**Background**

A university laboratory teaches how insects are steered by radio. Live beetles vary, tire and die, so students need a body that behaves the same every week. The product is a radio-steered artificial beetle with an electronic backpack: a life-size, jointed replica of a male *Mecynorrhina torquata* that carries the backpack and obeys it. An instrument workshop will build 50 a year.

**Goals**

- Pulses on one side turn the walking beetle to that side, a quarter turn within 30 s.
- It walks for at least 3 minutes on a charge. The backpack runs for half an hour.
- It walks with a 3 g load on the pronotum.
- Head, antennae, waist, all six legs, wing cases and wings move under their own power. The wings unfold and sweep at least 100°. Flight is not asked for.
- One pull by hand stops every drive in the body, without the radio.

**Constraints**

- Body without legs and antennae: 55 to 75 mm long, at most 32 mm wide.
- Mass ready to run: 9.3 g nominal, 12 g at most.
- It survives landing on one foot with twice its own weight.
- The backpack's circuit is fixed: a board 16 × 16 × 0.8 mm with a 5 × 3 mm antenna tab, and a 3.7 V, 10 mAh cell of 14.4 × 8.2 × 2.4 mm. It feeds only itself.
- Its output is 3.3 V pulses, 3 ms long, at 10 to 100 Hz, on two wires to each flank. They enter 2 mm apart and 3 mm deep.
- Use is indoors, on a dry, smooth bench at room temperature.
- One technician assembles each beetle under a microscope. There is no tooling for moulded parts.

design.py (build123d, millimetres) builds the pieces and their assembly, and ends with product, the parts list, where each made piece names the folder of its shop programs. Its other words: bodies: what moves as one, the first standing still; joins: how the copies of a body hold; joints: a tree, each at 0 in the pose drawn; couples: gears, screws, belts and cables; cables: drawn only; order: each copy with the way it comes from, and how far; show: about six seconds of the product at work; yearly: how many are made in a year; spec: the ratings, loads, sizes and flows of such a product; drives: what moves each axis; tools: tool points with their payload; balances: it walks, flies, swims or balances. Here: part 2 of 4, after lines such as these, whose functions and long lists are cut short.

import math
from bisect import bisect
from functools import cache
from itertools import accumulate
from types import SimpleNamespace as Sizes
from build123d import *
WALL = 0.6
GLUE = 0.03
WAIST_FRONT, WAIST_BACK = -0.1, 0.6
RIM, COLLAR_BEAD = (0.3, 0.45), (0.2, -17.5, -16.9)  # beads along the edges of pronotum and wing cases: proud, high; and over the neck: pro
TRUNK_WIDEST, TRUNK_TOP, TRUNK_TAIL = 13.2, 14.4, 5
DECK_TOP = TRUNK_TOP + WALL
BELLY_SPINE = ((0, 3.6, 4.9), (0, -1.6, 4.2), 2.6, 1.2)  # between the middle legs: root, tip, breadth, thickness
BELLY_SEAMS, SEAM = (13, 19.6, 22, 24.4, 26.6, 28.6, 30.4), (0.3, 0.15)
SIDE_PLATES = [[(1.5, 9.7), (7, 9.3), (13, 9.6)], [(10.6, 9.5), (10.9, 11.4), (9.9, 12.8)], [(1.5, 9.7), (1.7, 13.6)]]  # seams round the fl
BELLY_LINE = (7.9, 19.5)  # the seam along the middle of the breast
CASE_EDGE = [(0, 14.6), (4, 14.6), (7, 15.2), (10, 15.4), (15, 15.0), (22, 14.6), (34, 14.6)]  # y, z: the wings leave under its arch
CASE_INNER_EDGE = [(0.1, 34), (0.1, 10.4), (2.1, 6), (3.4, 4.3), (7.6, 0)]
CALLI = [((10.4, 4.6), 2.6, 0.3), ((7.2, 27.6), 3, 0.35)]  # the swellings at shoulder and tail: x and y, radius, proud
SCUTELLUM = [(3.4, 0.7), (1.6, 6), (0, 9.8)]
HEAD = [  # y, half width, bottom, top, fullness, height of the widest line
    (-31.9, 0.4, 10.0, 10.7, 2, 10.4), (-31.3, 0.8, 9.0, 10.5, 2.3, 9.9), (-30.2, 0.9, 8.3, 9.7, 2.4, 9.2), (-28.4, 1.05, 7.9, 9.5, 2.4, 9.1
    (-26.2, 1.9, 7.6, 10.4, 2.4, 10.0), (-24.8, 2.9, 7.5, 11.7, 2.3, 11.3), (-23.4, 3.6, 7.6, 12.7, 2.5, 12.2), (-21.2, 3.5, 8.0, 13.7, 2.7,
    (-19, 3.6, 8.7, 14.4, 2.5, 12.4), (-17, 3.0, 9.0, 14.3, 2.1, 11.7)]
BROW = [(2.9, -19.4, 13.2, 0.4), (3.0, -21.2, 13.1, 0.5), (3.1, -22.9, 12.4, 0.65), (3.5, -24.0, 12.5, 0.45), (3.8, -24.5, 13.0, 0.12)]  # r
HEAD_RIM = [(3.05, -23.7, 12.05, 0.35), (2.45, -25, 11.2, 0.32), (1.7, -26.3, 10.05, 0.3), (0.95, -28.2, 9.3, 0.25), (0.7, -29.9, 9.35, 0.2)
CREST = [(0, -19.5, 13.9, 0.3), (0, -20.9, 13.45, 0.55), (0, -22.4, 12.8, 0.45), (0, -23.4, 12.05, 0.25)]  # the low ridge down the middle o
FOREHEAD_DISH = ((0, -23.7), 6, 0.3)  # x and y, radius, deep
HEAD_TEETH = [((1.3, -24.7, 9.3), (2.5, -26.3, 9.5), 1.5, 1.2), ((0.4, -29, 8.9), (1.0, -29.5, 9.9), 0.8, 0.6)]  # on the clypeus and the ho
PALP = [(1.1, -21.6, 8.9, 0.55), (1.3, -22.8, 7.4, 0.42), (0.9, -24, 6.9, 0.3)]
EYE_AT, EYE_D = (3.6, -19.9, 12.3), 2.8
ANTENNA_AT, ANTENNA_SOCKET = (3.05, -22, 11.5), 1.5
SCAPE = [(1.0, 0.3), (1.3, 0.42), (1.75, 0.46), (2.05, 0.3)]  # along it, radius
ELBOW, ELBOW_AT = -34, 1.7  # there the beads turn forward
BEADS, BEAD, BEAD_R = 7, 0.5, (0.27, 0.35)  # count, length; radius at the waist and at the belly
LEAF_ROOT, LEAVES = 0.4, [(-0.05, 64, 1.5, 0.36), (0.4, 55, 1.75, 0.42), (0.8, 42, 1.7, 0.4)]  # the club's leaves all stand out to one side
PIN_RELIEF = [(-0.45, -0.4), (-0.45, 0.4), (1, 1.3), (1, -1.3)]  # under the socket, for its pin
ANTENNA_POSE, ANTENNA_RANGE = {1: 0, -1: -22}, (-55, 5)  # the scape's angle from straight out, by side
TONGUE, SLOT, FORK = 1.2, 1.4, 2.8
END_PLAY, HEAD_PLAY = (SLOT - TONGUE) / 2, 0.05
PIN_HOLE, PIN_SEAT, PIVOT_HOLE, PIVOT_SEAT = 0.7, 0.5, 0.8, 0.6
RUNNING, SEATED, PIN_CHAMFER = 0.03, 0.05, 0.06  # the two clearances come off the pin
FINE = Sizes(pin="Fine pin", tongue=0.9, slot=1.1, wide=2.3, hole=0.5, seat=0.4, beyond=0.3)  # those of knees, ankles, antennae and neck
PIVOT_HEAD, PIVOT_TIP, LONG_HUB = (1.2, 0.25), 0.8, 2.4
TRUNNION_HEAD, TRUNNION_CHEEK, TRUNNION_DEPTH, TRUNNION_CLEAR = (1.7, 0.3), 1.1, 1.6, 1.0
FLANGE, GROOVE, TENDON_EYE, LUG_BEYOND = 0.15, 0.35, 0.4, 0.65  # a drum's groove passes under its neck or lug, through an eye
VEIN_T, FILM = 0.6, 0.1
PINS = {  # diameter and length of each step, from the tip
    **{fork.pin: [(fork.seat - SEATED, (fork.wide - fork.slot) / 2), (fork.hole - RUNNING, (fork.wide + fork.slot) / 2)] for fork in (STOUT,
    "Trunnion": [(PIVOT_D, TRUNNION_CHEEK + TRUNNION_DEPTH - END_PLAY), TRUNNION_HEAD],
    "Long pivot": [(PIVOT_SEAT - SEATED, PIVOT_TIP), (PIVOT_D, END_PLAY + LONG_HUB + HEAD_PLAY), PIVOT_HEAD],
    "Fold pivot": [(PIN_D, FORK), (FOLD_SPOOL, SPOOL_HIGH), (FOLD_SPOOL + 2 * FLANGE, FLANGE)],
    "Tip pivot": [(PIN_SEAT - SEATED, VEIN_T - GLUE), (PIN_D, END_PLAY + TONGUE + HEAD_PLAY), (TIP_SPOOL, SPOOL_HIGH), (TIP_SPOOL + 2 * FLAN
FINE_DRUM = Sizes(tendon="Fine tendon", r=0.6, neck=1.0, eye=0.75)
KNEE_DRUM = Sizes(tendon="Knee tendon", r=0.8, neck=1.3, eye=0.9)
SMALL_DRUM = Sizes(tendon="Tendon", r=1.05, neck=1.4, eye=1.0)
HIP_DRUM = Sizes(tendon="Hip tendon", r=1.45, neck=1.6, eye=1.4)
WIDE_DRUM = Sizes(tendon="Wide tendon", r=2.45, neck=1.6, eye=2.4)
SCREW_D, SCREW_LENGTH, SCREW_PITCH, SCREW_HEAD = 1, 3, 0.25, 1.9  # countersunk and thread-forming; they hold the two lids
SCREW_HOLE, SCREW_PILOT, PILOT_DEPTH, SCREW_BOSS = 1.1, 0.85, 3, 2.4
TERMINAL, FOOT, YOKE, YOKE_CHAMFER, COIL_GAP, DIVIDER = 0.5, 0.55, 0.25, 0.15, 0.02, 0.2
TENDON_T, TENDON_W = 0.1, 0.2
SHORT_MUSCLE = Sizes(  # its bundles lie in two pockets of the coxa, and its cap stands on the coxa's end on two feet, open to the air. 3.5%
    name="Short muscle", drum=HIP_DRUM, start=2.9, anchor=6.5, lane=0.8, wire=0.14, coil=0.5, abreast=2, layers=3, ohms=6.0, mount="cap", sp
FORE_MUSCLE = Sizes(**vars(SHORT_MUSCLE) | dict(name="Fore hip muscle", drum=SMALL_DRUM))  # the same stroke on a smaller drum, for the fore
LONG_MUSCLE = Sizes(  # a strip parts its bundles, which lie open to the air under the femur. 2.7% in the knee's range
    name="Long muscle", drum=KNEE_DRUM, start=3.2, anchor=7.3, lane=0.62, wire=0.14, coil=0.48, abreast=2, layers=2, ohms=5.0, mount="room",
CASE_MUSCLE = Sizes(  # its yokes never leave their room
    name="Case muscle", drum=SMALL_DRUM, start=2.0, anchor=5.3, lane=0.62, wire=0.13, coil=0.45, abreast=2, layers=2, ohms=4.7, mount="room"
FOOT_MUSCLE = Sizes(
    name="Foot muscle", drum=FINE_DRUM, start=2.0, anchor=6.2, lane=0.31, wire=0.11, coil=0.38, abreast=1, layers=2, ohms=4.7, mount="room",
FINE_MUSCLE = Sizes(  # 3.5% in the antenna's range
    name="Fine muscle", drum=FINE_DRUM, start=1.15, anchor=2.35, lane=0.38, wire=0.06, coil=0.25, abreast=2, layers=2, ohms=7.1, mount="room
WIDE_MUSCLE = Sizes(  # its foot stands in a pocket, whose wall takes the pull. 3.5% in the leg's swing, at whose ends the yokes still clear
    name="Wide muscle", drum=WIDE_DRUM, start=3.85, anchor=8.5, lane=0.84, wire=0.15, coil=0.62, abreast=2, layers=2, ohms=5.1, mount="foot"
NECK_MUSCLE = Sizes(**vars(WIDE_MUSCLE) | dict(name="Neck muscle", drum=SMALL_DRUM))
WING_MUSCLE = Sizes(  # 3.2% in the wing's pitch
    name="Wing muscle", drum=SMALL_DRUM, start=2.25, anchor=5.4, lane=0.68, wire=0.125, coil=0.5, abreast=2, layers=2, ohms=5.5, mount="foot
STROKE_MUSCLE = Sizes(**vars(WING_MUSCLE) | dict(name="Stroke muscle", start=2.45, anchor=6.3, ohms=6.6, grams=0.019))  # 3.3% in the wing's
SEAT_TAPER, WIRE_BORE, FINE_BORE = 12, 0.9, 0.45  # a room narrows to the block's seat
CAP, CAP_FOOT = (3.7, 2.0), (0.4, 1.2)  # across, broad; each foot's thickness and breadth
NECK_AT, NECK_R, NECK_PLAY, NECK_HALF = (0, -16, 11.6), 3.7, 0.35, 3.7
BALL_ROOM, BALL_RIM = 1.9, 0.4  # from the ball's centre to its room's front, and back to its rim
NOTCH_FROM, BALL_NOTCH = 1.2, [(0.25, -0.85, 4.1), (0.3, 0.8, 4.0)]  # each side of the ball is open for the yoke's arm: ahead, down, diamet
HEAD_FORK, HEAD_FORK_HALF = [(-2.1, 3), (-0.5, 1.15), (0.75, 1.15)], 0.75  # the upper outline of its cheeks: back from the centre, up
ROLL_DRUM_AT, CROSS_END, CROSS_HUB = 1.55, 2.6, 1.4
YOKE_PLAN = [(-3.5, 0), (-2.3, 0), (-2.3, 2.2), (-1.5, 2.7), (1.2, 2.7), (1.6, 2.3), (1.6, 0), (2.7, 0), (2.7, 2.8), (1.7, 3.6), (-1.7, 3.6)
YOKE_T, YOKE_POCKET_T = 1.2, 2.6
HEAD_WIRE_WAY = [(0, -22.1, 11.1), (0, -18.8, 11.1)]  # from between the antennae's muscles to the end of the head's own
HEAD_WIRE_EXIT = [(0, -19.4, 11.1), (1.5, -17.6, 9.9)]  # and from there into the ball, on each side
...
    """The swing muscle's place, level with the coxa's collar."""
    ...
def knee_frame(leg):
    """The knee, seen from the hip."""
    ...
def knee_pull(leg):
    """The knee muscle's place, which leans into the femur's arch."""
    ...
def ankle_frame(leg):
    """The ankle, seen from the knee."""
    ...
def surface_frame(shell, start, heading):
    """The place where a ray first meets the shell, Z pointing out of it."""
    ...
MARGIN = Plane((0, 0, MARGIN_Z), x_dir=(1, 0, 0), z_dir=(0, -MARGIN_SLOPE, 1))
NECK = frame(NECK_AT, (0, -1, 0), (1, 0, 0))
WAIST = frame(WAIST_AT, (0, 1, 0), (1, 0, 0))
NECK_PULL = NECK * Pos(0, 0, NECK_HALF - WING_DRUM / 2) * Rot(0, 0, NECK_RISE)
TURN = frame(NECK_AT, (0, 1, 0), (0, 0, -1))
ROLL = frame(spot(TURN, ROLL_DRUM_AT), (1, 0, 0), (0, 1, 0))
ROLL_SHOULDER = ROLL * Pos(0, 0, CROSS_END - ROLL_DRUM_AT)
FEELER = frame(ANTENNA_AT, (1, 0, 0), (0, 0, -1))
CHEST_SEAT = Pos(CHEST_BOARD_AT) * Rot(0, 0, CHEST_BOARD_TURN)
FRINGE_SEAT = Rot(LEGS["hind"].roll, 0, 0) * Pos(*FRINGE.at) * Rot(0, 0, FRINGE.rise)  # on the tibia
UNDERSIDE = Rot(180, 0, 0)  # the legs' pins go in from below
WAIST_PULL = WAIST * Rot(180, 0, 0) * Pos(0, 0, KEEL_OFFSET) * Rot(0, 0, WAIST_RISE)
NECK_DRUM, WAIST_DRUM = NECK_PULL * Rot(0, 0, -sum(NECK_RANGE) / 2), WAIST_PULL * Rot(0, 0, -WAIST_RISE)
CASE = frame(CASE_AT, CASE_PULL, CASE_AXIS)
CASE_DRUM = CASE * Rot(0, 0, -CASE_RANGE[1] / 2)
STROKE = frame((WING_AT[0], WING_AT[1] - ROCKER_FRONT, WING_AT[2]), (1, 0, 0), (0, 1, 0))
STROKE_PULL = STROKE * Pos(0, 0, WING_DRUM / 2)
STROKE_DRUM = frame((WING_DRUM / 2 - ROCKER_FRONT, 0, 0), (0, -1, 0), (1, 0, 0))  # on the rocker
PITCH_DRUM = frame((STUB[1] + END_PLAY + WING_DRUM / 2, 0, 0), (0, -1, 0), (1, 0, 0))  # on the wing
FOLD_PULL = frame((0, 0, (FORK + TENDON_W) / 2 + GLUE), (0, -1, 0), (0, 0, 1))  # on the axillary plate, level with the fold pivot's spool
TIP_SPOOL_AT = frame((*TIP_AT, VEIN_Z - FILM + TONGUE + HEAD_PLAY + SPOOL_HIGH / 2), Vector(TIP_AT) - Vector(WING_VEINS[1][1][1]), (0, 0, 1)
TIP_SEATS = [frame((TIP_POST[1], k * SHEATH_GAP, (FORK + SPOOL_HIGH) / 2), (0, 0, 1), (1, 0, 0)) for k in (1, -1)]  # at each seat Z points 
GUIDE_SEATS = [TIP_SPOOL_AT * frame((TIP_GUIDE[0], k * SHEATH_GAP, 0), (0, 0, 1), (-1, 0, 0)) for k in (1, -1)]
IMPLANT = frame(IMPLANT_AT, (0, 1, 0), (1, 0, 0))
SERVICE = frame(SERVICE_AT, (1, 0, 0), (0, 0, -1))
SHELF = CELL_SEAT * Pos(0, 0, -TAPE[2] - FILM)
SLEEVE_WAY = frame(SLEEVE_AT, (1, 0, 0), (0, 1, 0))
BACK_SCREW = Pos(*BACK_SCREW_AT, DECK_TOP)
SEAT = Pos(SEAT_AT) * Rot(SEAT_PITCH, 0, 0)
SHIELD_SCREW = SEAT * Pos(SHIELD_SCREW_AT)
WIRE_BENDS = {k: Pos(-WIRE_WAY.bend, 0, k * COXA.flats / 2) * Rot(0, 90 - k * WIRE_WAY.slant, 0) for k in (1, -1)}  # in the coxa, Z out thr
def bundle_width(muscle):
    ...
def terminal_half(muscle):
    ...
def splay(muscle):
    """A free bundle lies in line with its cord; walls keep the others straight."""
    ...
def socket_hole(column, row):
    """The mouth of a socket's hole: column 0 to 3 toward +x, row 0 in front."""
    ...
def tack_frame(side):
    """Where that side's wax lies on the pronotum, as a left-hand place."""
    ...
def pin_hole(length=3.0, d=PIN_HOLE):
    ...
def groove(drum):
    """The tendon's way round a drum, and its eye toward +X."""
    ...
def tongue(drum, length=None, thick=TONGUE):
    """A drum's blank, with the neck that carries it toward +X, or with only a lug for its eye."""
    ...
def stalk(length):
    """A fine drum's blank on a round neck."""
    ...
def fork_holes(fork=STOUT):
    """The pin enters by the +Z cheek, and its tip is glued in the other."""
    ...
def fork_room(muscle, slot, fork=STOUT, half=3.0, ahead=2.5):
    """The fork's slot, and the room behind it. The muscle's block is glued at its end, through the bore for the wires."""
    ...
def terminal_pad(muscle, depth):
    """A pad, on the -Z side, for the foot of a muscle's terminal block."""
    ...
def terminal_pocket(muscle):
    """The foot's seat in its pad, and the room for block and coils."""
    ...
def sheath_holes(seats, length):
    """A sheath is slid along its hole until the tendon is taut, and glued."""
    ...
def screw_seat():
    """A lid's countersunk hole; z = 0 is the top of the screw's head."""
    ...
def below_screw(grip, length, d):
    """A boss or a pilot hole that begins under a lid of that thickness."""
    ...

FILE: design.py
def wing_bay():
    """The room that the wing's root takes at the bottom of its stroke: its hub, and behind that the arm with its muscles."""
    front, step, back = (y - WING_AT[1] for y in (WING_BAY[0], BAY_STEP, WING_BAY[1]))
    return Pos(WING_AT) * Rot(0, -STROKE_RANGE[0], 0) * (block(0, 6.9, front, step, -WING_HUB_R - 2 * FLANGE, 3.5) + block(0, 5.1, front, back, -PAD_DEPTH - 2 * FLANGE, 3.5))


def pit(radius):
    """A round-bottomed seat for a ball, open toward +X."""
    with BuildPart() as part:
        with BuildSketch():
            with BuildLine():
                floor = CenterArc((0, 0), radius, 90, 90)
                Polyline(floor @ 1, (2, 0), (2, radius), floor @ 0)
            make_face()
        revolve(axis=Axis.X)
    return Rot(-90, 0, 0) * part.part


def both(place, shape):
    return [sided(place, side, round_piece=True) * shape for side in SIDES]


BUSH_SPAN = (COXA.shoulder + BUSH.end_play / 2, COXA.collar - BUSH.end_play / 2)
BOSS_SPAN = (BUSH_SPAN[0] + BUSH.flange[1], COXA.collar - END_PLAY)


def coxa_boss():
    return rod((0, 0, BOSS_SPAN[0]), (0, 0, BOSS_SPAN[1]), BUSH.boss)


def coxa_socket():
    """The seat of the coxa's bush, faced off outside for its flange and inside for the collar."""
    with BuildPart() as part:
        Cylinder(BUSH.seat / 2, COXA.length, align=UP)
        Cylinder(BUSH.flange[0] / 2 + 0.2, BOSS_SPAN[0], align=UP)
        with Locations((0, 0, BOSS_SPAN[1])):
            Cylinder(WIDE_DRUM.eye + LUG_BEYOND + 0.2, 3, align=UP)
    return part.part


def leg_mounts(kinds, shell):
    """What a belly shell gains and loses for those legs."""
    gains, losses = [], []
    for leg in map(LEGS.get, kinds):
        gains += both(hip_frame(leg), coxa_boss())
        gains += [pad & shell for pad in both(swing_frame(leg), terminal_pad(WIDE_MUSCLE, 4))]
        losses += both(hip_frame(leg), coxa_socket()) + both(swing_frame(leg), terminal_pocket(WIDE_MUSCLE))
    return gains, losses


# ======== Head and body

@cache
def make_head():
    skull = body([(y, -w, w, low, top, n, mid) for y, w, low, top, n, mid in HEAD], at=LENGTHWISE, count=22)
    dish_at, dish_r, dish_deep = FOREHEAD_DISH
    with BuildPart() as head:
        add(skull)
        with Locations(surface_frame(skull, (*dish_at, 30), (0, 0, -1)) * Pos(0, 0, dish_r - dish_deep)):
            Sphere(dish_r, rotation=(90, 0, 0), mode=CUT)
        add(strand(CREST))
        with Locations(NECK):
            Sphere(NECK_R)
        for side in SIDES:
            for rows in (BROW, HEAD_RIM, PALP):
                add(strand([(side * x, y, z, r) for x, y, z, r in rows]))
            for root, tip, breadth, thick in HEAD_TEETH:
                add(thorn(across(root, side), across(tip, side), breadth, thick))
        add(both(FEELER, pin_hole(FINE.wide, ANTENNA_SOCKET)))
        add(TURN * block(BALL_RIM, 5, -5, 5, -5, 5), mode=CUT)
        add(NECK * Solid.make_sphere(NECK_R - WALL) & TURN * block(-BALL_ROOM, 5, -5, 5, -5, 5), mode=CUT)
        for ahead, down, d in BALL_NOTCH:
            add([NECK * rod((ahead, down, side * NOTCH_FROM), (ahead, down, side * 5), d) for side in SIDES], mode=CUT)
        cheeks = Plane.XZ * prism(HEAD_FORK + [(x, -z) for x, z in HEAD_FORK[::-1]], -HEAD_FORK_HALF, HEAD_FORK_HALF)
        add(TURN * (cheeks & (pin_hole(8, 2 * HEAD_FORK_HALF) + block(-3, 0, -HEAD_FORK_HALF, HEAD_FORK_HALF, -4, 4))) & NECK * Solid.make_sphere(NECK_R - WALL / 2))
        add([TURN * cut for cut in (fork_room(FINE_MUSCLE, BALL_ROOM, FINE, 1), *fork_holes(FINE), rod((0, 0, FINE.wide / 2 + GLUE), (0, 0, 5), WIRE_BORE))], mode=CUT)
        for side in SIDES:
            add(sided(Pos(EYE_AT), side) * pit(EYE_D / 2 + GLUE), mode=CUT)
            add(sided(FEELER * Rot(0, 0, -ANTENNA_RANGE[0]), side) * block(0, 3, -0.65, 0.65, -FINE.slot / 2, FINE.slot / 2), mode=CUT)  # the antenna folds into it
        for cut in (fork_room(FINE_MUSCLE, 0.9, FINE, 1.0), *fork_holes(FINE), prism(PIN_RELIEF, FINE.wide / 2, 5)):
            add(both(FEELER, cut), mode=CUT)
        add(rod(*HEAD_WIRE_WAY, WIRE_BORE), mode=CUT)
        for side in SIDES:
            add(rod(*(across(end, side) for end in HEAD_WIRE_EXIT), PIN_HOLE), mode=CUT)
    return head.part


@cache
def make_neck_cross():
    """The drum on which the head turns, and behind it the drum by which it rolls."""
    with BuildPart() as cross:
        add(TURN * tongue(FINE_DRUM, ROLL_DRUM_AT, FINE.tongue))
        add(ROLL * tongue(FINE_DRUM, thick=FINE.tongue))
        add(rod(ROLL.position, ROLL_SHOULDER.position, CROSS_HUB))
        add([TURN * pin_hole(d=FINE.hole), TURN * groove(FINE_DRUM), ROLL * groove(FINE_DRUM), ROLL_SHOULDER * rod((0, 0, 0), (0, 0, -PIVOT_TIP - 0.1), PIVOT_SEAT)], mode=CUT)
    return cross.part


@cache
def make_neck_yoke():
    """Its left arm ends in the drum by which it nods, and its right arm holds the roll muscle."""
    outside, right, left, _ = (x for x, y in YOKE_PLAN if y == 0)
    with BuildPart() as yoke:
        add(Pos(NECK_AT) * prism(YOKE_PLAN, -YOKE_T / 2, YOKE_T / 2))
        add(ROLL * block(outside, right, -YOKE_POCKET_T / 2, YOKE_POCKET_T / 2, -1, 1))
        add([NECK * rod((0, 0, side * left), (0, 0, side * NECK_HALF), 2 * WING_HUB_R) for side in SIDES])
        add(NECK_DRUM * tongue(SMALL_DRUM, thick=WING_DRUM))
        add(ROLL_SHOULDER * rod((0, 0, END_PLAY), (0, 0, END_PLAY + LONG_HUB), 2 * WING_HUB_R))
        add([NECK * rod((0, 0, side * (NECK_HALF - TRUNNION_DEPTH)), (0, 0, side * 4), PIVOT_HOLE) for side in SIDES], mode=CUT)
        add([NECK_DRUM * groove(SMALL_DRUM), ROLL_SHOULDER * pin_hole(6, PIVOT_HOLE), ROLL * fork_room(FINE_MUSCLE, 1, FINE, 1, 0), ROLL * rod((0, 0, 0), (-4, 0, 0), FINE_BORE)], mode=CUT)
    return yoke.part


def leaf(length, radius):
    with BuildPart() as part:
        with BuildSketch():
            with Locations((length / 2 - LEAF_ROOT, 0)):
                Ellipse(length / 2, radius)
            split(bisect_by=Plane.XZ)
        revolve(axis=Axis.X)
    return part.part


@cache
def make_antenna():
    """A scape, an elbow, a string of beads and a club of three leaves."""
    elbow, (waist, belly) = Pos(ELBOW_AT, 0) * Rot(0, 0, ELBOW), BEAD_R
    with BuildPart() as antenna:
        add(stalk(SCAPE[1][0] + END_PLAY))
        add(strand([(x, 0, 0, r) for x, r in SCAPE]))
        with BuildSketch(Plane(elbow)):
            Polygon((0, 0), (BEADS * BEAD, 0), (BEADS * BEAD, waist), *[(BEAD * (k + t), r) for k in range(BEADS) for t, r in ((0, waist), (0.4, belly), (0.75, belly))][::-1], align=None)
        revolve(axis=Axis(elbow.position, way(elbow, x=1)))
        for along, angle, length, radius in LEAVES:
            add(elbow * Pos(BEADS * BEAD + along, 0) * Rot(0, 0, angle) * Rot(90, 0, 0) * leaf(length, radius))
        add([pin_hole(d=FINE.hole), groove(FINE_DRUM)], mode=CUT)
    return antenna.part


@cache
def make_pronotum():
    with BuildPart() as shield:
        add(pronotum_body())
        add(pronotum_body(wider=RIM[0]) & MARGIN.location * block(-15, 15, -17.3, -0.4, -0.1, RIM[1]))
        add(Pos(0, 0, COLLAR_BEAD[0]) * pronotum_body(wider=COLLAR_BEAD[0]) & block(-9, 9, *COLLAR_BEAD[1:], 12, 20))
        add(pronotum_body(WALL), mode=CUT)
        split(bisect_by=MARGIN, keep=Keep.TOP)
        add(SEAT * block(-8, 8, -8, 8, -0.7, 0) & pronotum_body(WALL / 2))  # backing under the flat seat
        add([boss & pronotum_body(WALL / 2) for boss in both(SHIELD_SCREW, below_screw(0, SHIELD_SCREW_GRIP, SCREW_BOSS + 0.4))])
        add(SEAT * block(-8, 8, -8, 8, 0, 2), mode=CUT)
        add(both(SHIELD_SCREW, screw_seat()), mode=CUT)
        with Locations(NECK):
            Sphere(NECK_R + NECK_PLAY, mode=CUT)
    return shield.part


@cache
def make_prosternum():
    gains, losses = leg_mounts(["fore"], prosternum_body(WALL / 2))
    keel, outer = KEEL_OFFSET - bundle_width(WIDE_MUSCLE) / 2 - 0.1, END_PLAY + TRUNNION_CHEEK
    between, lug = NECK_HALF + END_PLAY, SMALL_DRUM.eye + LUG_BEYOND + FLANGE
    with BuildPart() as chest:
        add(prosternum_body())
        add(prosternum_body(WALL), mode=CUT)
        add(gains)
        for side in SIDES:
            add(NECK * block(-1.3, 1.4, -1.5, 4, side * between, side * 7) & prosternum_body(WALL / 2))
        add(losses, mode=CUT)
        add(NECK * (Solid.make_sphere(NECK_R + NECK_PLAY) & block(-5, 5, -5, 5, -between, between)), mode=CUT)
        add([NECK * pin_hole(2 * between, 2 * lug), NECK * block(-lug, lug, -4, 0, -between, between)], mode=CUT)  # the yoke goes in from above
        add(block(-WAIST_HALF - END_PLAY, WAIST_HALF + END_PLAY, -2, 1, 8.4, 20), mode=CUT)  # way for the waist drum and the wires
        add(both(NECK, rod((0, 0, NECK_HALF + outer), (0, 0, 8), TRUNNION_HEAD[0] + 0.2)), mode=CUT)
        split(bisect_by=MARGIN, keep=Keep.BOTTOM)
        add(block(-KEEL_STEM[0], KEEL_STEM[0], *KEEL_STEM[1:], 0, KEEL_HEAD[0][1] + 0.1) & prosternum_body(WALL / 2))  # keel for the neck and waist muscles
        with BuildSketch(Plane.YZ):
            Polygon(*KEEL_HEAD, align=None)
        extrude(amount=keel, both=True)
        add(NECK_PULL * terminal_pad(NECK_MUSCLE, NECK_HALF - WING_DRUM / 2))
        add([NECK_PULL * terminal_pocket(NECK_MUSCLE), WAIST_PULL * terminal_pocket(WIDE_MUSCLE)], mode=CUT)
        ledge = CHEST_SEAT * block(*CHEST_LEDGE, -6, -CHEST_BOARD[2] / 2 - GLUE) & prosternum_body(WALL / 2)
        add([ledge, mirror(ledge, Plane.YZ, mode=Mode.PRIVATE)])
        for side in SIDES:  # lugs that locate the pronotum
            add(MARGIN.location * block(*(side * x for x in SHIELD_LUG), -1.6, -0.8, -1.5, 0.6))
            add(block(*(side * x for x in SHIELD_LUG), -1.0, -0.4, 13.6, 14.6))
        add(both(SHIELD_SCREW, below_screw(SHIELD_SCREW_GRIP, SHIELD_PILLAR, SCREW_BOSS)))
        for side in SIDES:
            for outline, to in ((PILLAR_WEB, WAIST_HALF + outer), (PILLAR_FOOT, SHIELD_LUG[0] + END_PLAY)):
                add(Plane.YZ * prism(outline, side * (WAIST_HALF + END_PLAY), side * to) & prosternum_body(WALL / 2))
        add(both(SHIELD_SCREW, below_screw(SHIELD_SCREW_GRIP, PILOT_DEPTH, SCREW_PILOT)), mode=CUT)
        add(both(WAIST, rod((0, 0, WAIST_HALF + outer), (0, 0, SHIELD_LUG[1]), TRUNNION_HEAD[0] + 0.2)), mode=CUT)
        add([place * pin_hole(2 * (half + outer + END_PLAY), TRUNNION_CLEAR) for place, half in ((NECK, NECK_HALF), (WAIST, WAIST_HALF))], mode=CUT)  # left as printed: the trunnions are glued in them
    return chest.part


def cell_cradle():
    """A shelf on a rib, and a wall in front."""
    (shelf, wall, high), front = CRADLE, -BODY_CELL[1] / 2 - CELL_PLAY
    back = SERVICE_AT[1] - SERVICE_SOCKET[1] / 2 - BODY_CELL_Y - 0.3
    parts = [block(-shelf, shelf, front - WALL, back, -WALL, 0), block(-WALL / 2, WALL / 2, front - WALL, back, -6, -WALL / 2), block(-wall, wall, front - WALL, front, 0, high),
             block(-shelf, shelf, front - WALL, front, -WALL, high)]
    return [SHELF * part & trunk_body(WALL / 2) for part in parts]


def board_ledges():
    """The nerve board lies in two corners on the front wall, and on a ledge of the cell's cradle."""
    (inner, deep, high), top = BOARD_LEDGE, NERVE_BOARD[2] - 0.1
    half, front, back = NERVE_BOARD[0] / 2 + BOARD_PLAY, -NERVE_BOARD[1] / 2 - BOARD_PLAY, NERVE_BOARD[1] / 2 + NERVE_STRIP + BOARD_PLAY
    wall = WAIST_BACK + WALL / 2 - NERVE_BOARD_AT[1]
    corners = [block(side * inner, side * (half + WALL), wall, front + deep, -high, top) - block(-half, half, front, 0, -GLUE, 2) for side in SIDES]
    return [Pos(NERVE_BOARD_AT) * ledge for ledge in (*corners, block(-1, 1, back - 2 * deep, back + WALL / 2, -high, -GLUE))]

@cache
def make_trunk():
    gains, losses = leg_mounts(["mid", "hind"], trunk_body(WALL / 2))
    long, broad = (size / 2 + 2 * GLUE for size in SERVICE_SOCKET[:2])
    with BuildPart() as trunk:
        add(trunk_body())
        for y in BELLY_SEAMS:  # between the belly's plates
            add(block(-14, 14, y - SEAM[0] / 2, y + SEAM[0] / 2, 0, TRUNK_TOP - 0.6) - trunk_body(SEAM[1]), mode=CUT)
        seams = extrude(Plane.YZ * vein_sketch([(SEAM[0], line) for line in SIDE_PLATES]), amount=14, both=True, mode=Mode.PRIVATE)
        add(seams - trunk_body(SEAM[1] + GLUE), mode=CUT)
        add(block(-SEAM[0] / 2, SEAM[0] / 2, *BELLY_LINE, 0, 6) - trunk_body(SEAM[1] + GLUE), mode=CUT)
        add(trunk_body(WALL) & block(-14, 14, WAIST_BACK + WALL, 40, 0, 30), mode=CUT)
        split(bisect_by=Plane.XY.offset(TRUNK_TOP), keep=Keep.BOTTOM)
        add(gains)
        add(thorn(*BELLY_SPINE))
        add([boss & trunk_body(WALL / 2) for boss in both(BACK_SCREW, below_screw(WALL, PILOT_DEPTH + WALL, SCREW_BOSS))])
        add([*cell_cradle(), *board_ledges()])
        add(SERVICE * block(-long - 0.5, long + 0.5, -broad - 0.5, broad + 0.5, -1.6, 3) & trunk_body(WALL / 2))  # frame of the service socket
        add(SERVICE * block(-long, long, -broad, broad, -SERVICE_SOCKET[2] - 0.6, 3), mode=CUT)
        add(WAIST * tongue(WIDE_DRUM, WAIST_BACK + WALL - WAIST_AT[1], 2 * WAIST_HALF))
        add(WAIST_DRUM * groove(WIDE_DRUM), mode=CUT)
        add(both(IMPLANT, block(-2.6, 2.6, -1.5, 1.5, -1.8, -0.45)))  # frame of the side window
        add(both(IMPLANT, block(-2.05, 2.05, -1.05, 1.05, -4, 1)), mode=CUT)
        add(both(IMPLANT, block(-2.4, 2.4, -2, 2, 0, 1)), mode=CUT)
        add(losses, mode=CUT)
        add(both(SLEEVE_WAY, rod((0, 0, 0), (0, 0, SLEEVE[2]), SLEEVE[0] + 2 * GLUE)), mode=CUT)
        add(both(BACK_SCREW, below_screw(WALL, PILOT_DEPTH, SCREW_PILOT)), mode=CUT)
        for side in SIDES:  # slots for the back plate's hooks
            add(block(side * (BACK_HOOK_X[0] - END_PLAY), side * (BACK_HOOK_X[1] + END_PLAY), 0, 2, BACK_HOOK[4][1] - 0.3, BACK_HOOK[1][1] + END_PLAY), mode=CUT)
        add([wing_bay(), mirror(wing_bay(), Plane.YZ, mode=Mode.PRIVATE)], mode=CUT)
        add([WAIST * rod((0, 0, side * (WAIST_HALF - TRUNNION_DEPTH)), (0, 0, side * 3), PIVOT_HOLE) for side in SIDES], mode=CUT)
    return trunk.part


@cache
def make_back_plate():
    """The lid of the trunk, hooked in front and screwed down at the tail, with the scutellum and the bearings of wings and wing cases. It comes off with these on it."""
    case_end = CASE_MUSCLE.anchor + TERMINAL
    with BuildPart() as half:
        with BuildSketch(Plane(STROKE).offset(-END_PLAY)):  # bulkhead with the rocker's lug
            Circle(0.95)
            Polygon(*BULKHEAD, align=None)
        extrude(amount=-LUG)
        add(STROKE_PULL * terminal_pad(STROKE_MUSCLE, PAD_DEPTH))
        with BuildSketch(Plane(CASE * Plane.YZ.location)):  # tower for the wing case's hinge
            RectangleRounded(*TOWER)
        extrude(amount=-case_end - WALL)
        add(CASE * pin_hole(FORK, 2 * ROCKER_NOSE))
        add(block(-1, 14, -2, WAIST_BACK + WALL + 0.1, 0, TRUNK_TOP + 0.1), mode=CUT)
        add(block(-1, 14, -2, 8, 0, BACK_HOOK[4][1] + 0.2), mode=CUT)  # over the nerve board's parts
        with BuildSketch(Plane.YZ.offset(BACK_HOOK_X[0])):
            Polygon(*BACK_HOOK, align=None)
        extrude(amount=BACK_HOOK_X[1] - BACK_HOOK_X[0], dir=(1, 0, 0))
    with BuildPart() as rooms:
        add([CASE * cut for cut in (fork_room(CASE_MUSCLE, 1.4), *fork_holes())])
        add(CASE * rod((0.5 - case_end, 0, 0), (-8, 0, 0), WIRE_BORE))
        add(STROKE * pin_hole(2 * (END_PLAY + LUG) + 1, PIVOT_SEAT))
        add(STROKE_PULL * terminal_pocket(STROKE_MUSCLE))
        add([block(*WING_WINDOW, TRUNK_TOP - 0.1, DECK_TOP + 0.1), prism(DECK_CORNER, TRUNK_TOP - 0.1, DECK_TOP + 0.1), wing_bay(), BACK_SCREW * screw_seat()])
        with BuildSketch(Plane((*VENTS_AT, TRUNK_TOP))):
            with GridLocations(0, VENT_PITCH, 1, VENTS):
                SlotOverall(*VENT)
        extrude(amount=2 * WALL, both=True)
        add(rod((*DECK_HOLE, TRUNK_TOP - 0.1), (*DECK_HOLE, DECK_TOP + 0.1), 1.4))
    outline = SCUTELLUM + [(-x, y) for x, y in SCUTELLUM[-2::-1]]
    deck = (trunk_body(WALL / 2) & block(-14, 14, WAIST_BACK + 0.1, 40, TRUNK_TOP, DECK_TOP)).faces().sort_by(Axis.Z)[0]
    narrower = Matrix([[1 - 2 * DECK_RAMP / deck.bounding_box().size.X, 0, 0, 0], [0, 1, 0, 0], [0, 0, 1, 0]])
    with BuildPart() as plate:
        extrude(deck, amount=WALL - DECK_RAMP, dir=(0, 0, 1))
        loft([Pos(0, 0, WALL - DECK_RAMP) * deck, Pos(0, 0, WALL) * deck.transform_geometry(narrower)], ruled=True)
        add((case_body() - case_body(WALL)) & prism(outline, 18, 24))
        add(block(-WALL / 2, WALL / 2, 1.4, 7.4, DECK_TOP - 0.1, 21.4))
        add([half.part, mirror(half.part, Plane.YZ, mode=Mode.PRIVATE)])
        add(Pos(0, CASE_REST[2], TRUNK_TOP + 0.1) * Box(*CASE_REST[:2], 6, align=UP, mode=Mode.PRIVATE) & Pos(0, 0, -END_PLAY) * case_body(WALL))
        add([rooms.part, mirror(rooms.part, Plane.YZ, mode=Mode.PRIVATE)], mode=CUT)
    return plate.part


def below_case_edge(raised):
    with BuildPart() as below:
        with BuildSketch(Plane.YZ):
            with BuildLine():
                edge = Spline(*((y, z + raised) for y, z in CASE_EDGE))
                Polyline(edge @ 1, (34, 5), (0, 5), edge @ 0)
            make_face()
        extrude(amount=15)
    return below.part


@cache
def make_left_wing_case():
    plan = [*CASE_INNER_EDGE, (15, 0), (15, 34)]
    with BuildPart() as case:
        add(case_body())
        add(Pos(0, 0, 0.15) * case_body() & block(0, 0.8, 10.6, 29, 18, 24))  # bead along the suture
        add(case_body(wider=RIM[0]) & below_case_edge(RIM[1]) & block(0, 15, 1.2, 35, 14.3, 18))
        for at, radius, proud in CALLI:
            with Locations(surface_frame(case_body(), (*at, 30), (0, 0, -1)) * Pos(0, 0, proud - radius)):
                Sphere(radius, rotation=(90, 0, 0))
        add(case_body(WALL), mode=CUT)
        add(prism(plan, 10, 25), mode=Mode.INTERSECT)
        add(below_case_edge(0), mode=CUT)
        add(CASE_DRUM * block(1.1, 4, -1.2, 1.2, -1.9, 1.9) & case_body(WALL / 3))  # pad that spreads the hinge's load
        add(CASE * pin_hole(FORK + 0.3, 2 * ROCKER_NOSE + 0.3), mode=CUT)
        add(CASE_DRUM * tongue(SMALL_DRUM, 4) & case_body(WALL / 2))
        add([CASE * rod((0, 0, -TONGUE), (0, 0, 6), PIN_HOLE), CASE_DRUM * groove(SMALL_DRUM)], mode=CUT)
    return case.part


def make_right_wing_case():
    return mirrored(make_left_wing_case(), Plane.YZ)


def mirrored(left, about=Plane.XY):
    with BuildPart() as right:
        mirror(left, about)
    return right.part


# ======== Wings

@cache
def make_wing_rocker():
    """Turns about X for the stroke, and holds the folding pivot."""
    with BuildPart() as rocker:
        with BuildSketch():
            Circle(ROCKER_NOSE)
            Rectangle(ROCKER_BACK, 2 * ROCKER_NOSE, align=(Align.MAX, Align.CENTER))
        extrude(amount=FORK / 2, both=True)
        add(rod((-ROCKER_FRONT, 0, 0), (-ROCKER_BACK, 0, 0), 2 * WING_HUB_R))
        add(STROKE_DRUM * tongue(SMALL_DRUM, thick=WING_DRUM))
        add(block(-ROCKER_SLOT, 2, -2, 2, -SLOT / 2, SLOT / 2), mode=CUT)
        add(rod((LONG_HUB - ROCKER_FRONT, 0, 0), (0, 0, 0), PIVOT_HEAD[0] + 0.1), mode=CUT)
        add([rod((-ROCKER_FRONT, 0, 0), (0, 0, 0), PIVOT_HOLE), pin_hole(), STROKE_DRUM * groove(SMALL_DRUM)], mode=CUT)
    return rocker.part


@cache
def make_axillary_plate():
    """The hinge plate that folds the wing back. The wing pitches on its stub, and its post holds the tip's sheaths.

    Its arm carries the muscles for fold and pitch, so that their cords run bare and straight to their drums."""
    fold_pad, pitch_pad = (pull * terminal_pad(WING_MUSCLE, PAD_DEPTH) for pull in (FOLD_PULL, PITCH_DRUM))
    pad = fold_pad.bounding_box()
    with BuildPart() as plate:
        add(tongue(SMALL_DRUM, TIP_POST[0]))
        add(rod((STUB[0], 0, 0), (STUB[1], 0, 0), 2 * WING_HUB_R))
        add(block(STUB[0], STUB[0] + AXILLARY_ARM, 0, pad.max.Y, -TONGUE / 2, TONGUE / 2))
        add(prism(AXILLARY_WEB, pad.min.Z, TONGUE / 2))
        add([fold_pad, pitch_pad, block(0, TIP_POST[0], pad.min.Y, pad.max.Y, pad.min.Z, pad.max.Z)])
        add(block(*TIP_POST, -SHEATH_HALF, SHEATH_HALF, 0, TIP_SEATS[0].position.Z + 0.5))
        add([pin_hole(), rod((STUB[1] - PIVOT_TIP - 0.1, 0, 0), (STUB[1], 0, 0), PIVOT_SEAT), *sheath_holes(TIP_SEATS, TIP_POST[1] - TIP_POST[0])], mode=CUT)
        add([pull * terminal_pocket(WING_MUSCLE) for pull in (FOLD_PULL, PITCH_DRUM)], mode=CUT)
    return plate.part


def make_right_axillary_plate():
    return mirrored(make_axillary_plate())


def vein_sketch(veins):
    with BuildSketch() as sketch:
        for width, points in veins:
            for a, b in zip(points, points[1:]):
                with Locations(Pos((Vector(a) + Vector(b)) / 2) * Rot(0, 0, math.degrees(math.atan2(b[1] - a[1], b[0] - a[0])))):
                    SlotCenterToCenter(math.dist(a, b), width)
    return sketch.sketch


@cache
def make_left_wing():
    root, end = STUB[1] + END_PLAY, STUB[1] + END_PLAY + LONG_HUB
    with BuildPart() as wing:
        extrude(Pos(0, 0, VEIN_Z) * vein_sketch(WING_VEINS), amount=VEIN_T)
        add(rod((root, 0, 0), (end, 0, 0), 2 * WING_HUB_R))
        add(PITCH_DRUM * tongue(SMALL_DRUM, thick=WING_DRUM))
        add(block(root + WING_DRUM + 0.25, end - 0.05, 0, 1.7, VEIN_Z + 0.05, 0.7))  # shoulder plate
        add(strand(WING_SPAR))
        add(TIP_SPOOL_AT * block(*TIP_GUIDE, -SHEATH_HALF, SHEATH_HALF, VEIN_Z - TIP_SPOOL_AT.position.Z, 0.5))
        with Locations((*TIP_AT, VEIN_Z - FILM)):
            Cylinder(TIP_BOSS / 2, TONGUE, align=UP)
            Cylinder(PIN_HOLE / 2, TONGUE, align=UP, mode=CUT)
        add([rod((0, 0, 0), (end, 0, 0), PIVOT_HOLE), PITCH_DRUM * groove(SMALL_DRUM), *sheath_holes(GUIDE_SEATS, TIP_GUIDE[1] - TIP_GUIDE[0])], mode=CUT)
    return wing.part


def make_right_wing():
    return mirrored(make_left_wing())


@cache
def make_left_wing_tip():
    with BuildPart() as tip:
        extrude(vein_sketch(TIP_VEINS), amount=-VEIN_T)
        Cylinder(TIP_BOSS / 2, VEIN_T, align=DOWN)
        add(pin_hole(d=PIN_SEAT), mode=CUT)
    return tip.part


def make_right_wing_tip():
    return mirrored(make_left_wing_tip())


def membrane(outline, hole_at, hole_d):
    with BuildPart() as film:
        with BuildSketch() as sketch:
            Polygon(*outline, align=None)
            fillet(sketch.vertices(), 0.6)
            if hole_d:
                with Locations(hole_at):
                    Circle(hole_d / 2, mode=CUT)
        extrude(amount=FILM / 2, both=True)
    return film.part


@cache
def make_wing_membrane():
    return membrane(WING_OUTLINE, TIP_AT, TIP_BOSS + 0.2)


@cache
def make_tip_membrane():
    return membrane(TIP_OUTLINE, None, 0)


def stepped_pin(steps):
    """z = 0 is the shoulder behind its tip."""
    with BuildPart() as pin:
        for (d, length), top in zip(steps, accumulate(length for _, length in steps)):
            with Locations((0, 0, top - steps[0][1])):
                Cylinder(d / 2, length, align=DOWN)
        chamfer(pin.edges().sort_by(Axis.Z)[0], PIN_CHAMFER)
    return pin.part


def make_pin():
    return stepped_pin(PINS["Pin"])


def make_fine_pin():
    """Its shoulder is a cone, which rests in the seat's countersink."""
    (tip_d, tip), (d, length) = PINS["Fine pin"]
    with BuildPart() as pin:
        Cylinder(d / 2, length, align=UP)
        chamfer(pin.edges().sort_by(Axis.Z)[0], (d - tip_d) / 2)
        Cylinder(tip_d / 2, tip, align=DOWN)
        chamfer(pin.edges().sort_by(Axis.Z)[0], PIN_CHAMFER)
    return pin.part


def make_trunnion():
    return stepped_pin(PINS["Trunnion"])


def make_long_pivot():
    return stepped_pin(PINS["Long pivot"])


def make_fold_pivot():
    """Its head is a spool, glued down on the rocker. The fold muscle's cord takes a whole turn round it and is glued there; it also draws the tip's tendon."""
    return stepped_pin(PINS["Fold pivot"])


def make_tip_pivot():
    """Its head is the spool that turns the tip."""
    return stepped_pin(PINS["Tip pivot"])


# ======== Legs

@cache
def make_coxa():
    r, cut = COXA.journal_d / 2, COXA.chamfer
    with BuildPart() as coxa:
        with BuildSketch():
            with BuildLine():
                nose = CenterArc((0, 0), COXA.nose, 0, COXA.flare)
                Polyline(nose @ 1, (COXA.land - COXA.shoulder, COXA.shoulder_r), (-COXA.shoulder, COXA.shoulder_r), (-COXA.shoulder, r),
                         (cut - COXA.length, r), (-COXA.length, r - cut), (-COXA.length, 0), nose @ 0)
            make_face()
        revolve(axis=Axis.X)
        add([block(-COXA.length, -COXA.collar, -2, 2, k * COXA.flats / 2, k * 2) for k in (1, -1)], mode=CUT)  # flats that drive the collar
        add([block(-COXA.slot, 2, -3, 3, -SLOT / 2, SLOT / 2), *fork_holes()], mode=CUT)
        with BuildSketch(Plane.YZ.offset(-COXA.length)):  # a pocket for each bundle
            with GridLocations(2 * SHORT_MUSCLE.lane, 0, 2, 1):
                SlotOverall(*COXA.pocket[:2], rotation=90)
        extrude(amount=COXA.pocket[2], mode=CUT)
        for bend in WIRE_BENDS.values():  # the rear one takes the leg's wires
            add(Pos(bend.position) * rod((-COXA.length, 0, 0), (WIRE_WAY.mitre, 0, 0), WIRE_WAY.d), mode=CUT)
            add(bend * rod((0, 0, -WIRE_WAY.mitre), (0, 0, 2 * WIRE_WAY.mouth), WIRE_WAY.d), mode=CUT)
    return coxa.part


@cache
def make_coxa_bush():
    """z = 0 is the face of its flange, which takes the body's weight."""
    with BuildPart() as bush:
        Cylinder(BUSH.d / 2, BUSH_SPAN[1] - BUSH_SPAN[0], align=UP)
        chamfer(bush.edges().sort_by(Axis.Z)[-1], COXA.chamfer)
        Cylinder(BUSH.flange[0] / 2, BUSH.flange[1], align=UP)
        Cylinder(BUSH.bore / 2, COXA.length, align=UP, mode=CUT)
    return bush.part


@cache
def make_coxa_collar():
    """Keeps the coxa in its bush, and is the drum of the swing muscle."""
    lug = Rot(0, 0, COLLAR_LUG)
    with BuildPart() as collar:
        add(lug * tongue(WIDE_DRUM))
        add(lug * groove(WIDE_DRUM), mode=CUT)
        with BuildSketch():
            Circle(COXA.journal_d / 2 + 2 * GLUE)
            Rectangle(5, COXA.flats + 4 * GLUE, mode=Mode.INTERSECT)
            with GridLocations(0, COXA.flats, 1, 2):  # notches for the leg's wires
                Circle(WIRE_WAY.d / 2 + 2 * GLUE)
        extrude(amount=TONGUE, both=True, mode=CUT)
    return collar.part


def femur_wire_way(leg):
    """From the knee muscle's block out through the femur's underside."""
    end = -LONG_MUSCLE.anchor - TERMINAL
    return spot(knee_pull(leg), end + TERMINAL / 2), spot(knee_pull(leg), end - FEMUR_WIRE_EXIT[0], 0, FEMUR_WIRE_EXIT[1])


@cache
def femur(kind):
    leg = LEGS[kind]
    shaft, crank, drum = knee_frame(leg) * Pos(-leg.femur, 0, 0), Rot(0, 0, HIP_CRANK), leg.lifter.drum
    vent = LONG_MUSCLE.room[0] / 2 - LONG_MUSCLE.room[2] / 2
    with BuildPart() as link:
        add(shaft * limb_body(leg.femur_rows, FEMUR_FULLNESS, CHEEK_R))
        if kind == "fore":
            add(shaft * strand(FEMUR_HOLLOW), mode=CUT)
            add(shaft * hook(*FEMUR_TOOTH))
        add(knee_frame(leg) * pin_hole(FINE.wide, CONDYLE_D))
        add(pin_hole(6, 2 * COXA.nose + 1), mode=CUT)
        add(crank * tongue(drum, 2.2))
        add(prism(TROCHANTER, -TONGUE / 2, TONGUE / 2))
        add([pin_hole(), crank * groove(drum)], mode=CUT)
        add(knee_pull(leg) * fork_room(LONG_MUSCLE, KNEE_SLOT, FINE), mode=CUT)
        add(knee_pull(leg) * block(-LONG_MUSCLE.anchor, -KNEE_VENT, -vent, vent, -2, 0), mode=CUT)
        add([knee_frame(leg) * UNDERSIDE * hole for hole in fork_holes(FINE)], mode=CUT)
        add(rod(*femur_wire_way(leg), PIN_HOLE), mode=CUT)
    return link.part


@cache
def tibia(kind):
    leg = LEGS[kind]
    blade, crank, ankle = Rot(leg.roll, 0, 0), Rot(0, 0, KNEE_CRANK), ankle_frame(leg)
    end, half = -FOOT_MUSCLE.anchor - TERMINAL, FOOT_MUSCLE.room[1] / 2 - FOOT_MUSCLE.room[2] / 2
    with BuildPart() as link:
        add(blade * limb_body(leg.tibia_rows, TIBIA_FULLNESS, ANKLE_R, 34))
        for root, tip, breadth in leg.thorns:
            add(blade * hook(root, tip, breadth, 1.3))
        for root, tip, breadth in leg.spurs:
            add(blade * thorn(root, tip, breadth, 0.9))
        if kind == "fore":
            add(blade * strand(TIBIA_KEEL))
        if kind == "hind":  # the land for the fringe
            add(FRINGE_SEAT * block(-END_PLAY, FRINGE.strip[0] + END_PLAY, -GLUE, 1, -2, 2), mode=CUT)
        add(pin_hole(6, 2 * CHEEK_R + 0.5), mode=CUT)
        add(crank * tongue(KNEE_DRUM, 1.4, FINE.tongue))
        add(prism(KNEE_NECK, -FINE.tongue / 2, FINE.tongue / 2))
        add(ankle * pin_hole(FINE.wide, ANKLE_BOSS))
        add([pin_hole(d=FINE.hole), crank * groove(KNEE_DRUM)], mode=CUT)
        add(ankle * fork_room(FOOT_MUSCLE, ANKLE_SLOT, FINE, 2), mode=CUT)
        add(ankle * block(-FOOT_MUSCLE.anchor, 0, -2, 0, -half, half), mode=CUT)
        add([ankle * UNDERSIDE * hole for hole in fork_holes(FINE)], mode=CUT)
        add(ankle * rod((end + TERMINAL / 2, 0, 0), (end - 1.2, -1.2, 0), FINE_BORE), mode=CUT)  # the foot muscle's wires
    return link.part


@cache
def tarsus(kind, side=1):
    """Four short beads, a long fifth and two claws, in one stiff piece that is bent as that foot lies"""
    leg = LEGS[kind]
    (down, inward, bow), (stout, slim) = leg.bend[side], leg.foot_r
    line = lambda s: Vector(FOOT_ROOT + (leg.tarsus - FOOT_ROOT) * s, -down * s ** FOOT_BEND, inward * s ** FOOT_BEND - bow * math.sin(math.pi * s ** FOOT_BEND))
    rings = [(a + (b - a) * t, f) for a, b in zip(FOOT_JOINTS, FOOT_JOINTS[1:]) for t, f in (CLAW_BEAD if b == 1 else FOOT_BEAD)]
    tip, (near, far) = Location(Plane(line(1), x_dir=(ahead := line(1) - line(0.95)), z_dir=ahead.cross(Vector(0, 1, 0)))), CLAW_SPLAY
    with BuildPart() as foot:
        add(stalk(FOOT_ROOT + 0.3))
        add(strand([(*line(s), (stout + (slim - stout) * s) * f) for s, f in rings], ruled=True))
        for k in (1, -1):
            add(tip * strand([(x, y, k * (near + (far - near) * i / (len(CLAW) - 1)), r) for i, (x, y, r) in enumerate(CLAW)]))
        add([pin_hole(d=FINE.hole), groove(FINE_DRUM)], mode=CUT)
    return foot.part


def make_left_fore_femur():
    return femur("fore")


def make_left_mid_femur():
    return femur("mid")


def make_left_hind_femur():
    return femur("hind")


def make_right_fore_femur():
    return mirrored(femur("fore"))


def make_right_mid_femur():
    return mirrored(femur("mid"))


def make_right_hind_femur():
    return mirrored(femur("hind"))


def make_left_fore_tibia():
    return tibia("fore")


def make_left_mid_tibia():
    return tibia("mid")


def make_left_hind_tibia():
    return tibia("hind")


def make_right_fore_tibia():
    return mirrored(tibia("fore"))


def make_right_mid_tibia():
    return mirrored(tibia("mid"))


def make_right_hind_tibia():
    return mirrored(tibia("hind"))


def make_fore_tarsus():
    return tarsus("fore")


def make_right_fore_tarsus():
    return mirrored(tarsus("fore", -1))


def make_mid_tarsus():
    return tarsus("mid")


def make_right_mid_tarsus():
    return mirrored(tarsus("mid", -1))


def make_hind_tarsus():
    return tarsus("hind")


# ======== Boards and tape

@cache
def make_backpack_board():
    with BuildPart() as board:
        with BuildSketch() as outline:
            Rectangle(BOARD, BOARD)
            with Locations((0, -BOARD / 2)):
                Rectangle(*TAB, align=(Align.CENTER, Align.MAX))
            fillet([v for v in outline.vertices() if abs(v.X) < BOARD / 4 and v.Y > -BOARD / 2 - 1], 0.5)
        extrude(amount=BOARD_T)
    return board.part


@cache
def make_nerve_board():
    with BuildPart() as board:
        with BuildSketch():
            with Locations((0, NERVE_STRIP / 2)):
                Rectangle(NERVE_BOARD[0], NERVE_BOARD[1] + NERVE_STRIP)
        extrude(amount=NERVE_BOARD[2])
    return board.part


@cache
def make_chest_board():
    with BuildPart() as board:
        with BuildSketch():
            RectangleRounded(*CHEST_BOARD[:2], 0.5)
        extrude(amount=CHEST_BOARD[2])
    return board.part


@cache
def make_tape_pad():
    with BuildPart() as pad:
        with BuildSketch():
            RectangleRounded(*TAPE[:2], 0.5)
        extrude(amount=TAPE[2])
    return pad.part


@cache
def make_heat_shield():
    return membrane(HEAT_SHIELD + [(-x, y) for x, y in HEAT_SHIELD[::-1]], None, 0)


# ======== Bought pieces

def make_screw():
    with BuildPart() as screw:
        Cone(SCREW_D / 2, SCREW_HEAD / 2, (SCREW_HEAD - SCREW_D) / 2, align=DOWN)
        Cylinder(SCREW_D / 2, SCREW_LENGTH, align=DOWN)
        chamfer(screw.edges().sort_by(Axis.Z)[0], SCREW_PITCH / 2)
        for turn in (0, 90):  # cross recess
            Box(1.0, 0.2, 0.3, rotation=(0, 0, turn), align=DOWN, mode=CUT)
    return screw.part


def muscle_pair(muscle):
    """Two bundles on one terminal block, each with its yoke and the tail that meets the tendon."""
    reach, pitch = muscle.drum.r + 1.5 * TENDON_T + GLUE, muscle.coil + COIL_GAP
    half, deep, length = terminal_half(muscle), muscle.layers * pitch / 2, (muscle.anchor - muscle.start) / math.cos(splay(muscle))
    with BuildPart() as bundle:
        with BuildSketch(Plane.YZ.offset(-TERMINAL / 2)):
            with GridLocations(pitch, pitch, muscle.abreast, muscle.layers):
                Circle(muscle.coil / 2)
        extrude(amount=length + TERMINAL / 2 - YOKE)
        with BuildSketch(Plane.YZ.offset(length - YOKE)):
            RectangleRounded(bundle_width(muscle), 2 * deep, 0.45 * pitch)
        extrude(amount=YOKE)
        chamfer(bundle.faces().sort_by(Axis.X)[-1].edges(), min(YOKE_CHAMFER, pitch / 4))
    with BuildPart() as pair:
        with BuildSketch(Plane.YZ.offset(-muscle.anchor)):
            if muscle.mount == "cap":
                Circle(CAP[0] / 2)
                Rectangle(*CAP, mode=Mode.INTERSECT)
            elif muscle.mount == "room":
                RectangleRounded(2 * half, 2 * deep, pitch / 2)
            else:
                with Locations((0, -FOOT / 2)):
                    Rectangle(2 * half, 2 * deep + FOOT)
        extrude(amount=-TERMINAL)
        if muscle.mount == "cap":
            with BuildSketch(Plane.YZ.offset(-muscle.anchor)):
                with GridLocations(CAP[0] - CAP_FOOT[0], 0, 2, 1):
                    Rectangle(*CAP_FOOT)
                Circle(CAP[0] / 2, mode=Mode.INTERSECT)
            extrude(amount=muscle.anchor - COXA.length)
        if muscle.mount == "room":
            add(block(-muscle.anchor, -muscle.start, -DIVIDER / 2, DIVIDER / 2, -deep, deep))
        for k in (1, -1):
            place = Pos(-muscle.anchor, k * muscle.lane) * Rot(0, 0, k * math.degrees(splay(muscle)))
            yoke = spot(place, length)
            touch = math.atan2(abs(yoke.Y), yoke.X) - math.acos(reach / yoke.length)
            add([place * bundle.part, rod(spot(place, length - YOKE / 2), (reach * math.cos(touch), k * reach * math.sin(touch)), TENDON_T)])
    return pair.part


def make_short_muscle():
    return muscle_pair(SHORT_MUSCLE)


def make_fore_hip_muscle():
    return muscle_pair(FORE_MUSCLE)


def make_foot_muscle():
    return muscle_pair(FOOT_MUSCLE)

def make_fine_muscle():
    return muscle_pair(FINE_MUSCLE)


def make_neck_muscle():
    return muscle_pair(NECK_MUSCLE)


def make_stroke_muscle():
    return muscle_pair(STROKE_MUSCLE)


def make_long_muscle():
    return muscle_pair(LONG_MUSCLE)


def make_case_muscle():
    return muscle_pair(CASE_MUSCLE)


def make_wide_muscle():
    return muscle_pair(WIDE_MUSCLE)


def make_wing_muscle():
    return muscle_pair(WING_MUSCLE)


def tendon(drum):
    """The cord of a pair where it lies in the drum's groove and eye, as a closed band"""
    with BuildPart() as band:
        Cylinder(drum.r + TENDON_T, TENDON_W)
        Cylinder(drum.r, TENDON_W, mode=CUT)
    return band.part


def make_tendon():
    return tendon(SMALL_DRUM)


def make_hip_tendon():
    return tendon(HIP_DRUM)


def make_wide_tendon():
    return tendon(WIDE_DRUM)


def make_fine_tendon():
    return tendon(FINE_DRUM)


def make_knee_tendon():
    return tendon(KNEE_DRUM)


def make_hair_fringe():
    """Pile on a woven strip, trimmed to shape; y = 0 is the strip's back."""
    long, thick, wide = FRINGE.strip
    with BuildPart() as fringe:
        Box(*FRINGE.strip, align=(Align.MIN, Align.MIN, Align.CENTER))
        add([Pos(FRINGE.pitch * (k + 0.6 + row % 2 / 2), thick / 2, (row - 1) * wide / 3) * Rot(fan, 0, -FRINGE.lean)
             * rod((0, 0, 0), (0, FRINGE.lengths[(k + 2 * row) % len(FRINGE.lengths)] * min(1, 0.4 + 0.6 * k / FRINGE.short), 0), FRINGE.hair)
             for row, fan in enumerate(FRINGE.rows) for k in range(round(long / FRINGE.pitch) - 1)])
    return fringe.part


def make_wire_sleeve():
    with BuildPart() as sleeve:
        Cylinder(SLEEVE[0] / 2, SLEEVE[2], align=UP)
        Cylinder(SLEEVE[1] / 2, SLEEVE[2], align=UP, mode=CUT)
    return sleeve.part


def make_hip_sleeve():
    """Lines the coxa's rear way for the wires of knee and ankle, and stands proud at both ends."""
    bend = Vector(-WIRE_WAY.bend, -COXA.flats / 2)
    top, mouth = Vector(-COXA.length - HIP_SLEEVE.proud, bend.Y), bend + Vector(WIRE_WAY.mouth + HIP_SLEEVE.proud, 0).rotate(Axis.Z, -WIRE_WAY.slant)
    with BuildPart() as sleeve:
        with BuildLine():
            FilletPolyline(top, bend, mouth, radius=HIP_SLEEVE.bend_r)
        with BuildSketch(Plane(top, z_dir=(1, 0, 0))):
            Circle(HIP_SLEEVE.d / 2)
            Circle(HIP_SLEEVE.bore / 2, mode=CUT)
        sweep()
    return sleeve.part


def make_eye():
    with BuildPart() as eye:
        Sphere(EYE_D / 2)
    return eye.part


def pouch(length, width, thick, grow=0.0):
    with BuildPart() as cell:
        with BuildSketch(Plane.YZ):
            RectangleRounded(width + 2 * grow, thick + 2 * grow, 0.4 * thick + grow)
        extrude(amount=length / 2 + grow, both=True)
    return cell.part


def cell_body(grow):
    """The backpack's pouch, with its folded side seams and the step of its sealed tab end."""
    front, back, deep = CELL_FOLDS
    with BuildPart() as cell:
        add(pouch(*CELL, grow))
        add(block(-CELL[0], CELL[0], front + grow, back - grow, CELL[2] / 2 - deep + grow, CELL[2]), mode=CUT)
        with BuildSketch(Plane.XZ):
            Polygon((CELL[0] / 2 - CELL_TAB_END, CELL[2] / 2 + grow + 0.2), (CELL[0] / 2 + 0.2, 0.1 + grow), (CELL[0] / 2 + 0.2, CELL[2]), align=None)
        extrude(amount=CELL[1], both=True, mode=CUT)
    return cell.part


def make_cell():
    return cell_body(0)


def make_cell_wrap():
    with BuildPart() as wrap:
        add(cell_body(WRAP[1]))
        add(cell_body(0), mode=CUT)
        split(bisect_by=Plane.YZ.offset(CELL[0] / 2 - WRAP[0]))
    return wrap.part


def make_body_cell():
    return pouch(*BODY_CELL)


def make_cell_guard():
    """Tape round the body cell's back edge, which faces the bosses of the back plate's screws."""
    with BuildPart() as guard:
        add(pouch(CELL_GUARD[0], *BODY_CELL[1:], WRAP[1]))
        add(pouch(*BODY_CELL), mode=CUT)
        split(bisect_by=Plane.ZX.offset(BODY_CELL[1] / 2 - CELL_GUARD[1]))
    return guard.part


def make_fuse():
    with BuildPart() as fuse:
        Box(*FUSE, align=UP)
    return fuse.part


def make_radio_chip():
    with BuildPart() as chip:
        Box(*CHIP, align=DOWN)
    return chip.part


def make_socket():
    with BuildPart() as socket:
        with Locations((0, 0, SOCKET[2])):
            Box(*SOCKET[:2], SOCKET[2] - CONTACT_TAIL[2], align=DOWN)
        with Locations([socket_hole(*hole) for hole in SOCKET_HOLES]):
            Cylinder(CONTACT_D / 2, SOCKET[2], align=DOWN, mode=CUT)
    return socket.part


def make_socket_contact():
    """A slit sleeve with its solder tail toward +y; z = 0 is its mouth. An electrode's bare end is wedged in the slit, beside the locking pin."""
    with BuildPart() as contact:
        Cylinder(CONTACT_D / 2, SOCKET[2], align=DOWN)
        with Locations((0, 0, -SOCKET[2])):
            Box(*CONTACT_TAIL, align=(Align.CENTER, Align.MIN, Align.MIN))
        Cylinder(SOCKET_HOLE / 2, SOCKET_DEPTH, align=DOWN, mode=CUT)
        add(block(-CONTACT_SLIT / 2, CONTACT_SLIT / 2, 0, CONTACT_D, 0.4 - SOCKET_DEPTH, 0), mode=CUT)
    return contact.part


def make_body_socket():
    """Takes the electrodes' pins on each flank."""
    with BuildPart() as socket:
        Box(*IMPLANT_SOCKET, align=DOWN)
        with GridLocations(IMPLANT_PITCH, 0, 2, 1):
            Cylinder(SOCKET_HOLE / 2, IMPLANT_DEPTH - IMPLANT_SUNK + 0.05, align=DOWN, mode=CUT)
    return socket.part


def service_holes():
    return Locations([(column * SERVICE_PITCH, -row * SERVICE_PITCH / 2) for column, row in SERVICE_HOLES])


def make_service_socket():
    """Its left pair of holes lies in the cell's plus lead, two pitches from minus."""
    with BuildPart() as socket:
        Box(*SERVICE_SOCKET, align=DOWN)
        with service_holes():
            Cylinder(SOCKET_HOLE / 2, LINK[3] + 0.05, align=DOWN, mode=CUT)
    return socket.part


def make_body_plug():
    """The link that switches the body on. It joins the two plus holes; its three blind pins let it in only one way."""
    with BuildPart() as plug:
        Box(*LINK[:3], align=UP)
        add([block(k * (LINK[0] / 2 - 0.3), k * LINK[0], -2, 2, 0.8, LINK[2] - 0.4) for k in (1, -1)], mode=CUT)  # for fingernails
        with service_holes():
            Cylinder(SOCKET_HOLE / 2, LINK[3], align=DOWN)
    return plug.part


def make_plug():
    """Two-pin header under its tan covering; z = 0 is the socket's face."""
    with BuildPart() as plug:
        with Locations(Pos(0, 0, 0.8 + PLUG_COVER[2] / 2) * Rot(0, PLUG_LEAN, 0)):
            Box(*PLUG_COVER)
        fillet(plug.edges(), 0.7)
        Box(*PLUG_BASE, align=UP)
        with GridLocations(SOCKET_PITCH, 0, 2, 1):
            Cylinder(SOCKET_HOLE / 2, PLUG_PIN - SOCKET_DEPTH, align=UP, mode=CUT)
    return plug.part


def header_pin(length):
    with BuildPart() as pin:
        Cylinder(SOCKET_HOLE / 2, length, align=UP)
    return pin.part


def make_plug_pin():
    return header_pin(PLUG_PIN)


def make_locking_pin():
    return header_pin(LOCK_PIN)


def make_electrode_pin():
    """The silver wire is soldered to its outer end."""
    return header_pin(ELECTRODE_PIN)


def wax(size):
    """A drop of wax on a flat seat."""
    a, b, high = size
    return Solid.make_loft([Plane.XY.offset(high * h) * Wire([Edge.make_ellipse(a * f, b * f)]) for h, f in ((0, 1), (0.45, 0.9), (0.8, 0.6), (1, 0.15))])


def tack_way(side):
    """The electrodes' way through that side's wax, X along it: down the shoulder, forward on the left and back on the right."""
    return tack_frame(side) * Pos(0, 0, TACK_WIRE) * Rot(0, 0, TACKS[side][2])


def wax_tack(side):
    """A smear of wax that has run over the pronotum's shoulder, with the two electrodes in it."""
    _, high, _, runs = TACKS[side]
    outline = [Vector(run, 0).rotate(Axis.Z, 360 * k / len(runs)) for k, run in enumerate(runs)]
    with BuildPart() as tack:
        add(tack_frame(side) * Solid.make_loft([Wire([Edge.make_spline([point * f + Vector(0, 0, high * h) for point in outline], periodic=True)]) for h, f in TACK_RISE]))
        add(pronotum_body(wider=GLUE), mode=CUT)
        split(bisect_by=MARGIN.offset(RIM[1] + END_PLAY), keep=Keep.TOP)
        with Locations(tack_way(side)):
            Box(8, *TACK_WAY, mode=CUT)
    return tack.part


def make_wax_tack():
    return wax_tack(1)


def make_right_wax_tack():
    return mirrored(wax_tack(-1), Plane.YZ)


def make_wax_seal():
    with BuildPart() as seal:
        add(wax(SEAL))
        Box(*IMPLANT_SOCKET[:2], IMPLANT_SUNK, align=DOWN)
        with GridLocations(IMPLANT_PITCH, 0, 2, 1):
            Cylinder(SOCKET_HOLE / 2, 4, mode=CUT)
    return seal.part


# ======== The assembly: where each copy stands, what it moves with, what holds it and when it goes in

PLACES, BODIES, JOINS, JOINTS, DRIVES, COUPLES, CABLES = {}, {"trunk": []}, [], [], [], [], []
UPWARD, CORD, ENAMEL = Vector(0, 0, 1), "#2a2622 plastic", "#24140c plastic"  # cords and wires are dark, as they lie open along the legs


def xyz(v):
    return [round(c, 4) for c in Vector(v)]


def copy_of(piece, place, body, on=None, how="glue"):
    PLACES.setdefault(piece, []).append(place)
    name = f"{piece}-{len(PLACES[piece])}"
    BODIES.setdefault(body, []).append(name)
    if on:
        JOINS.append([name, on, how])
    return name
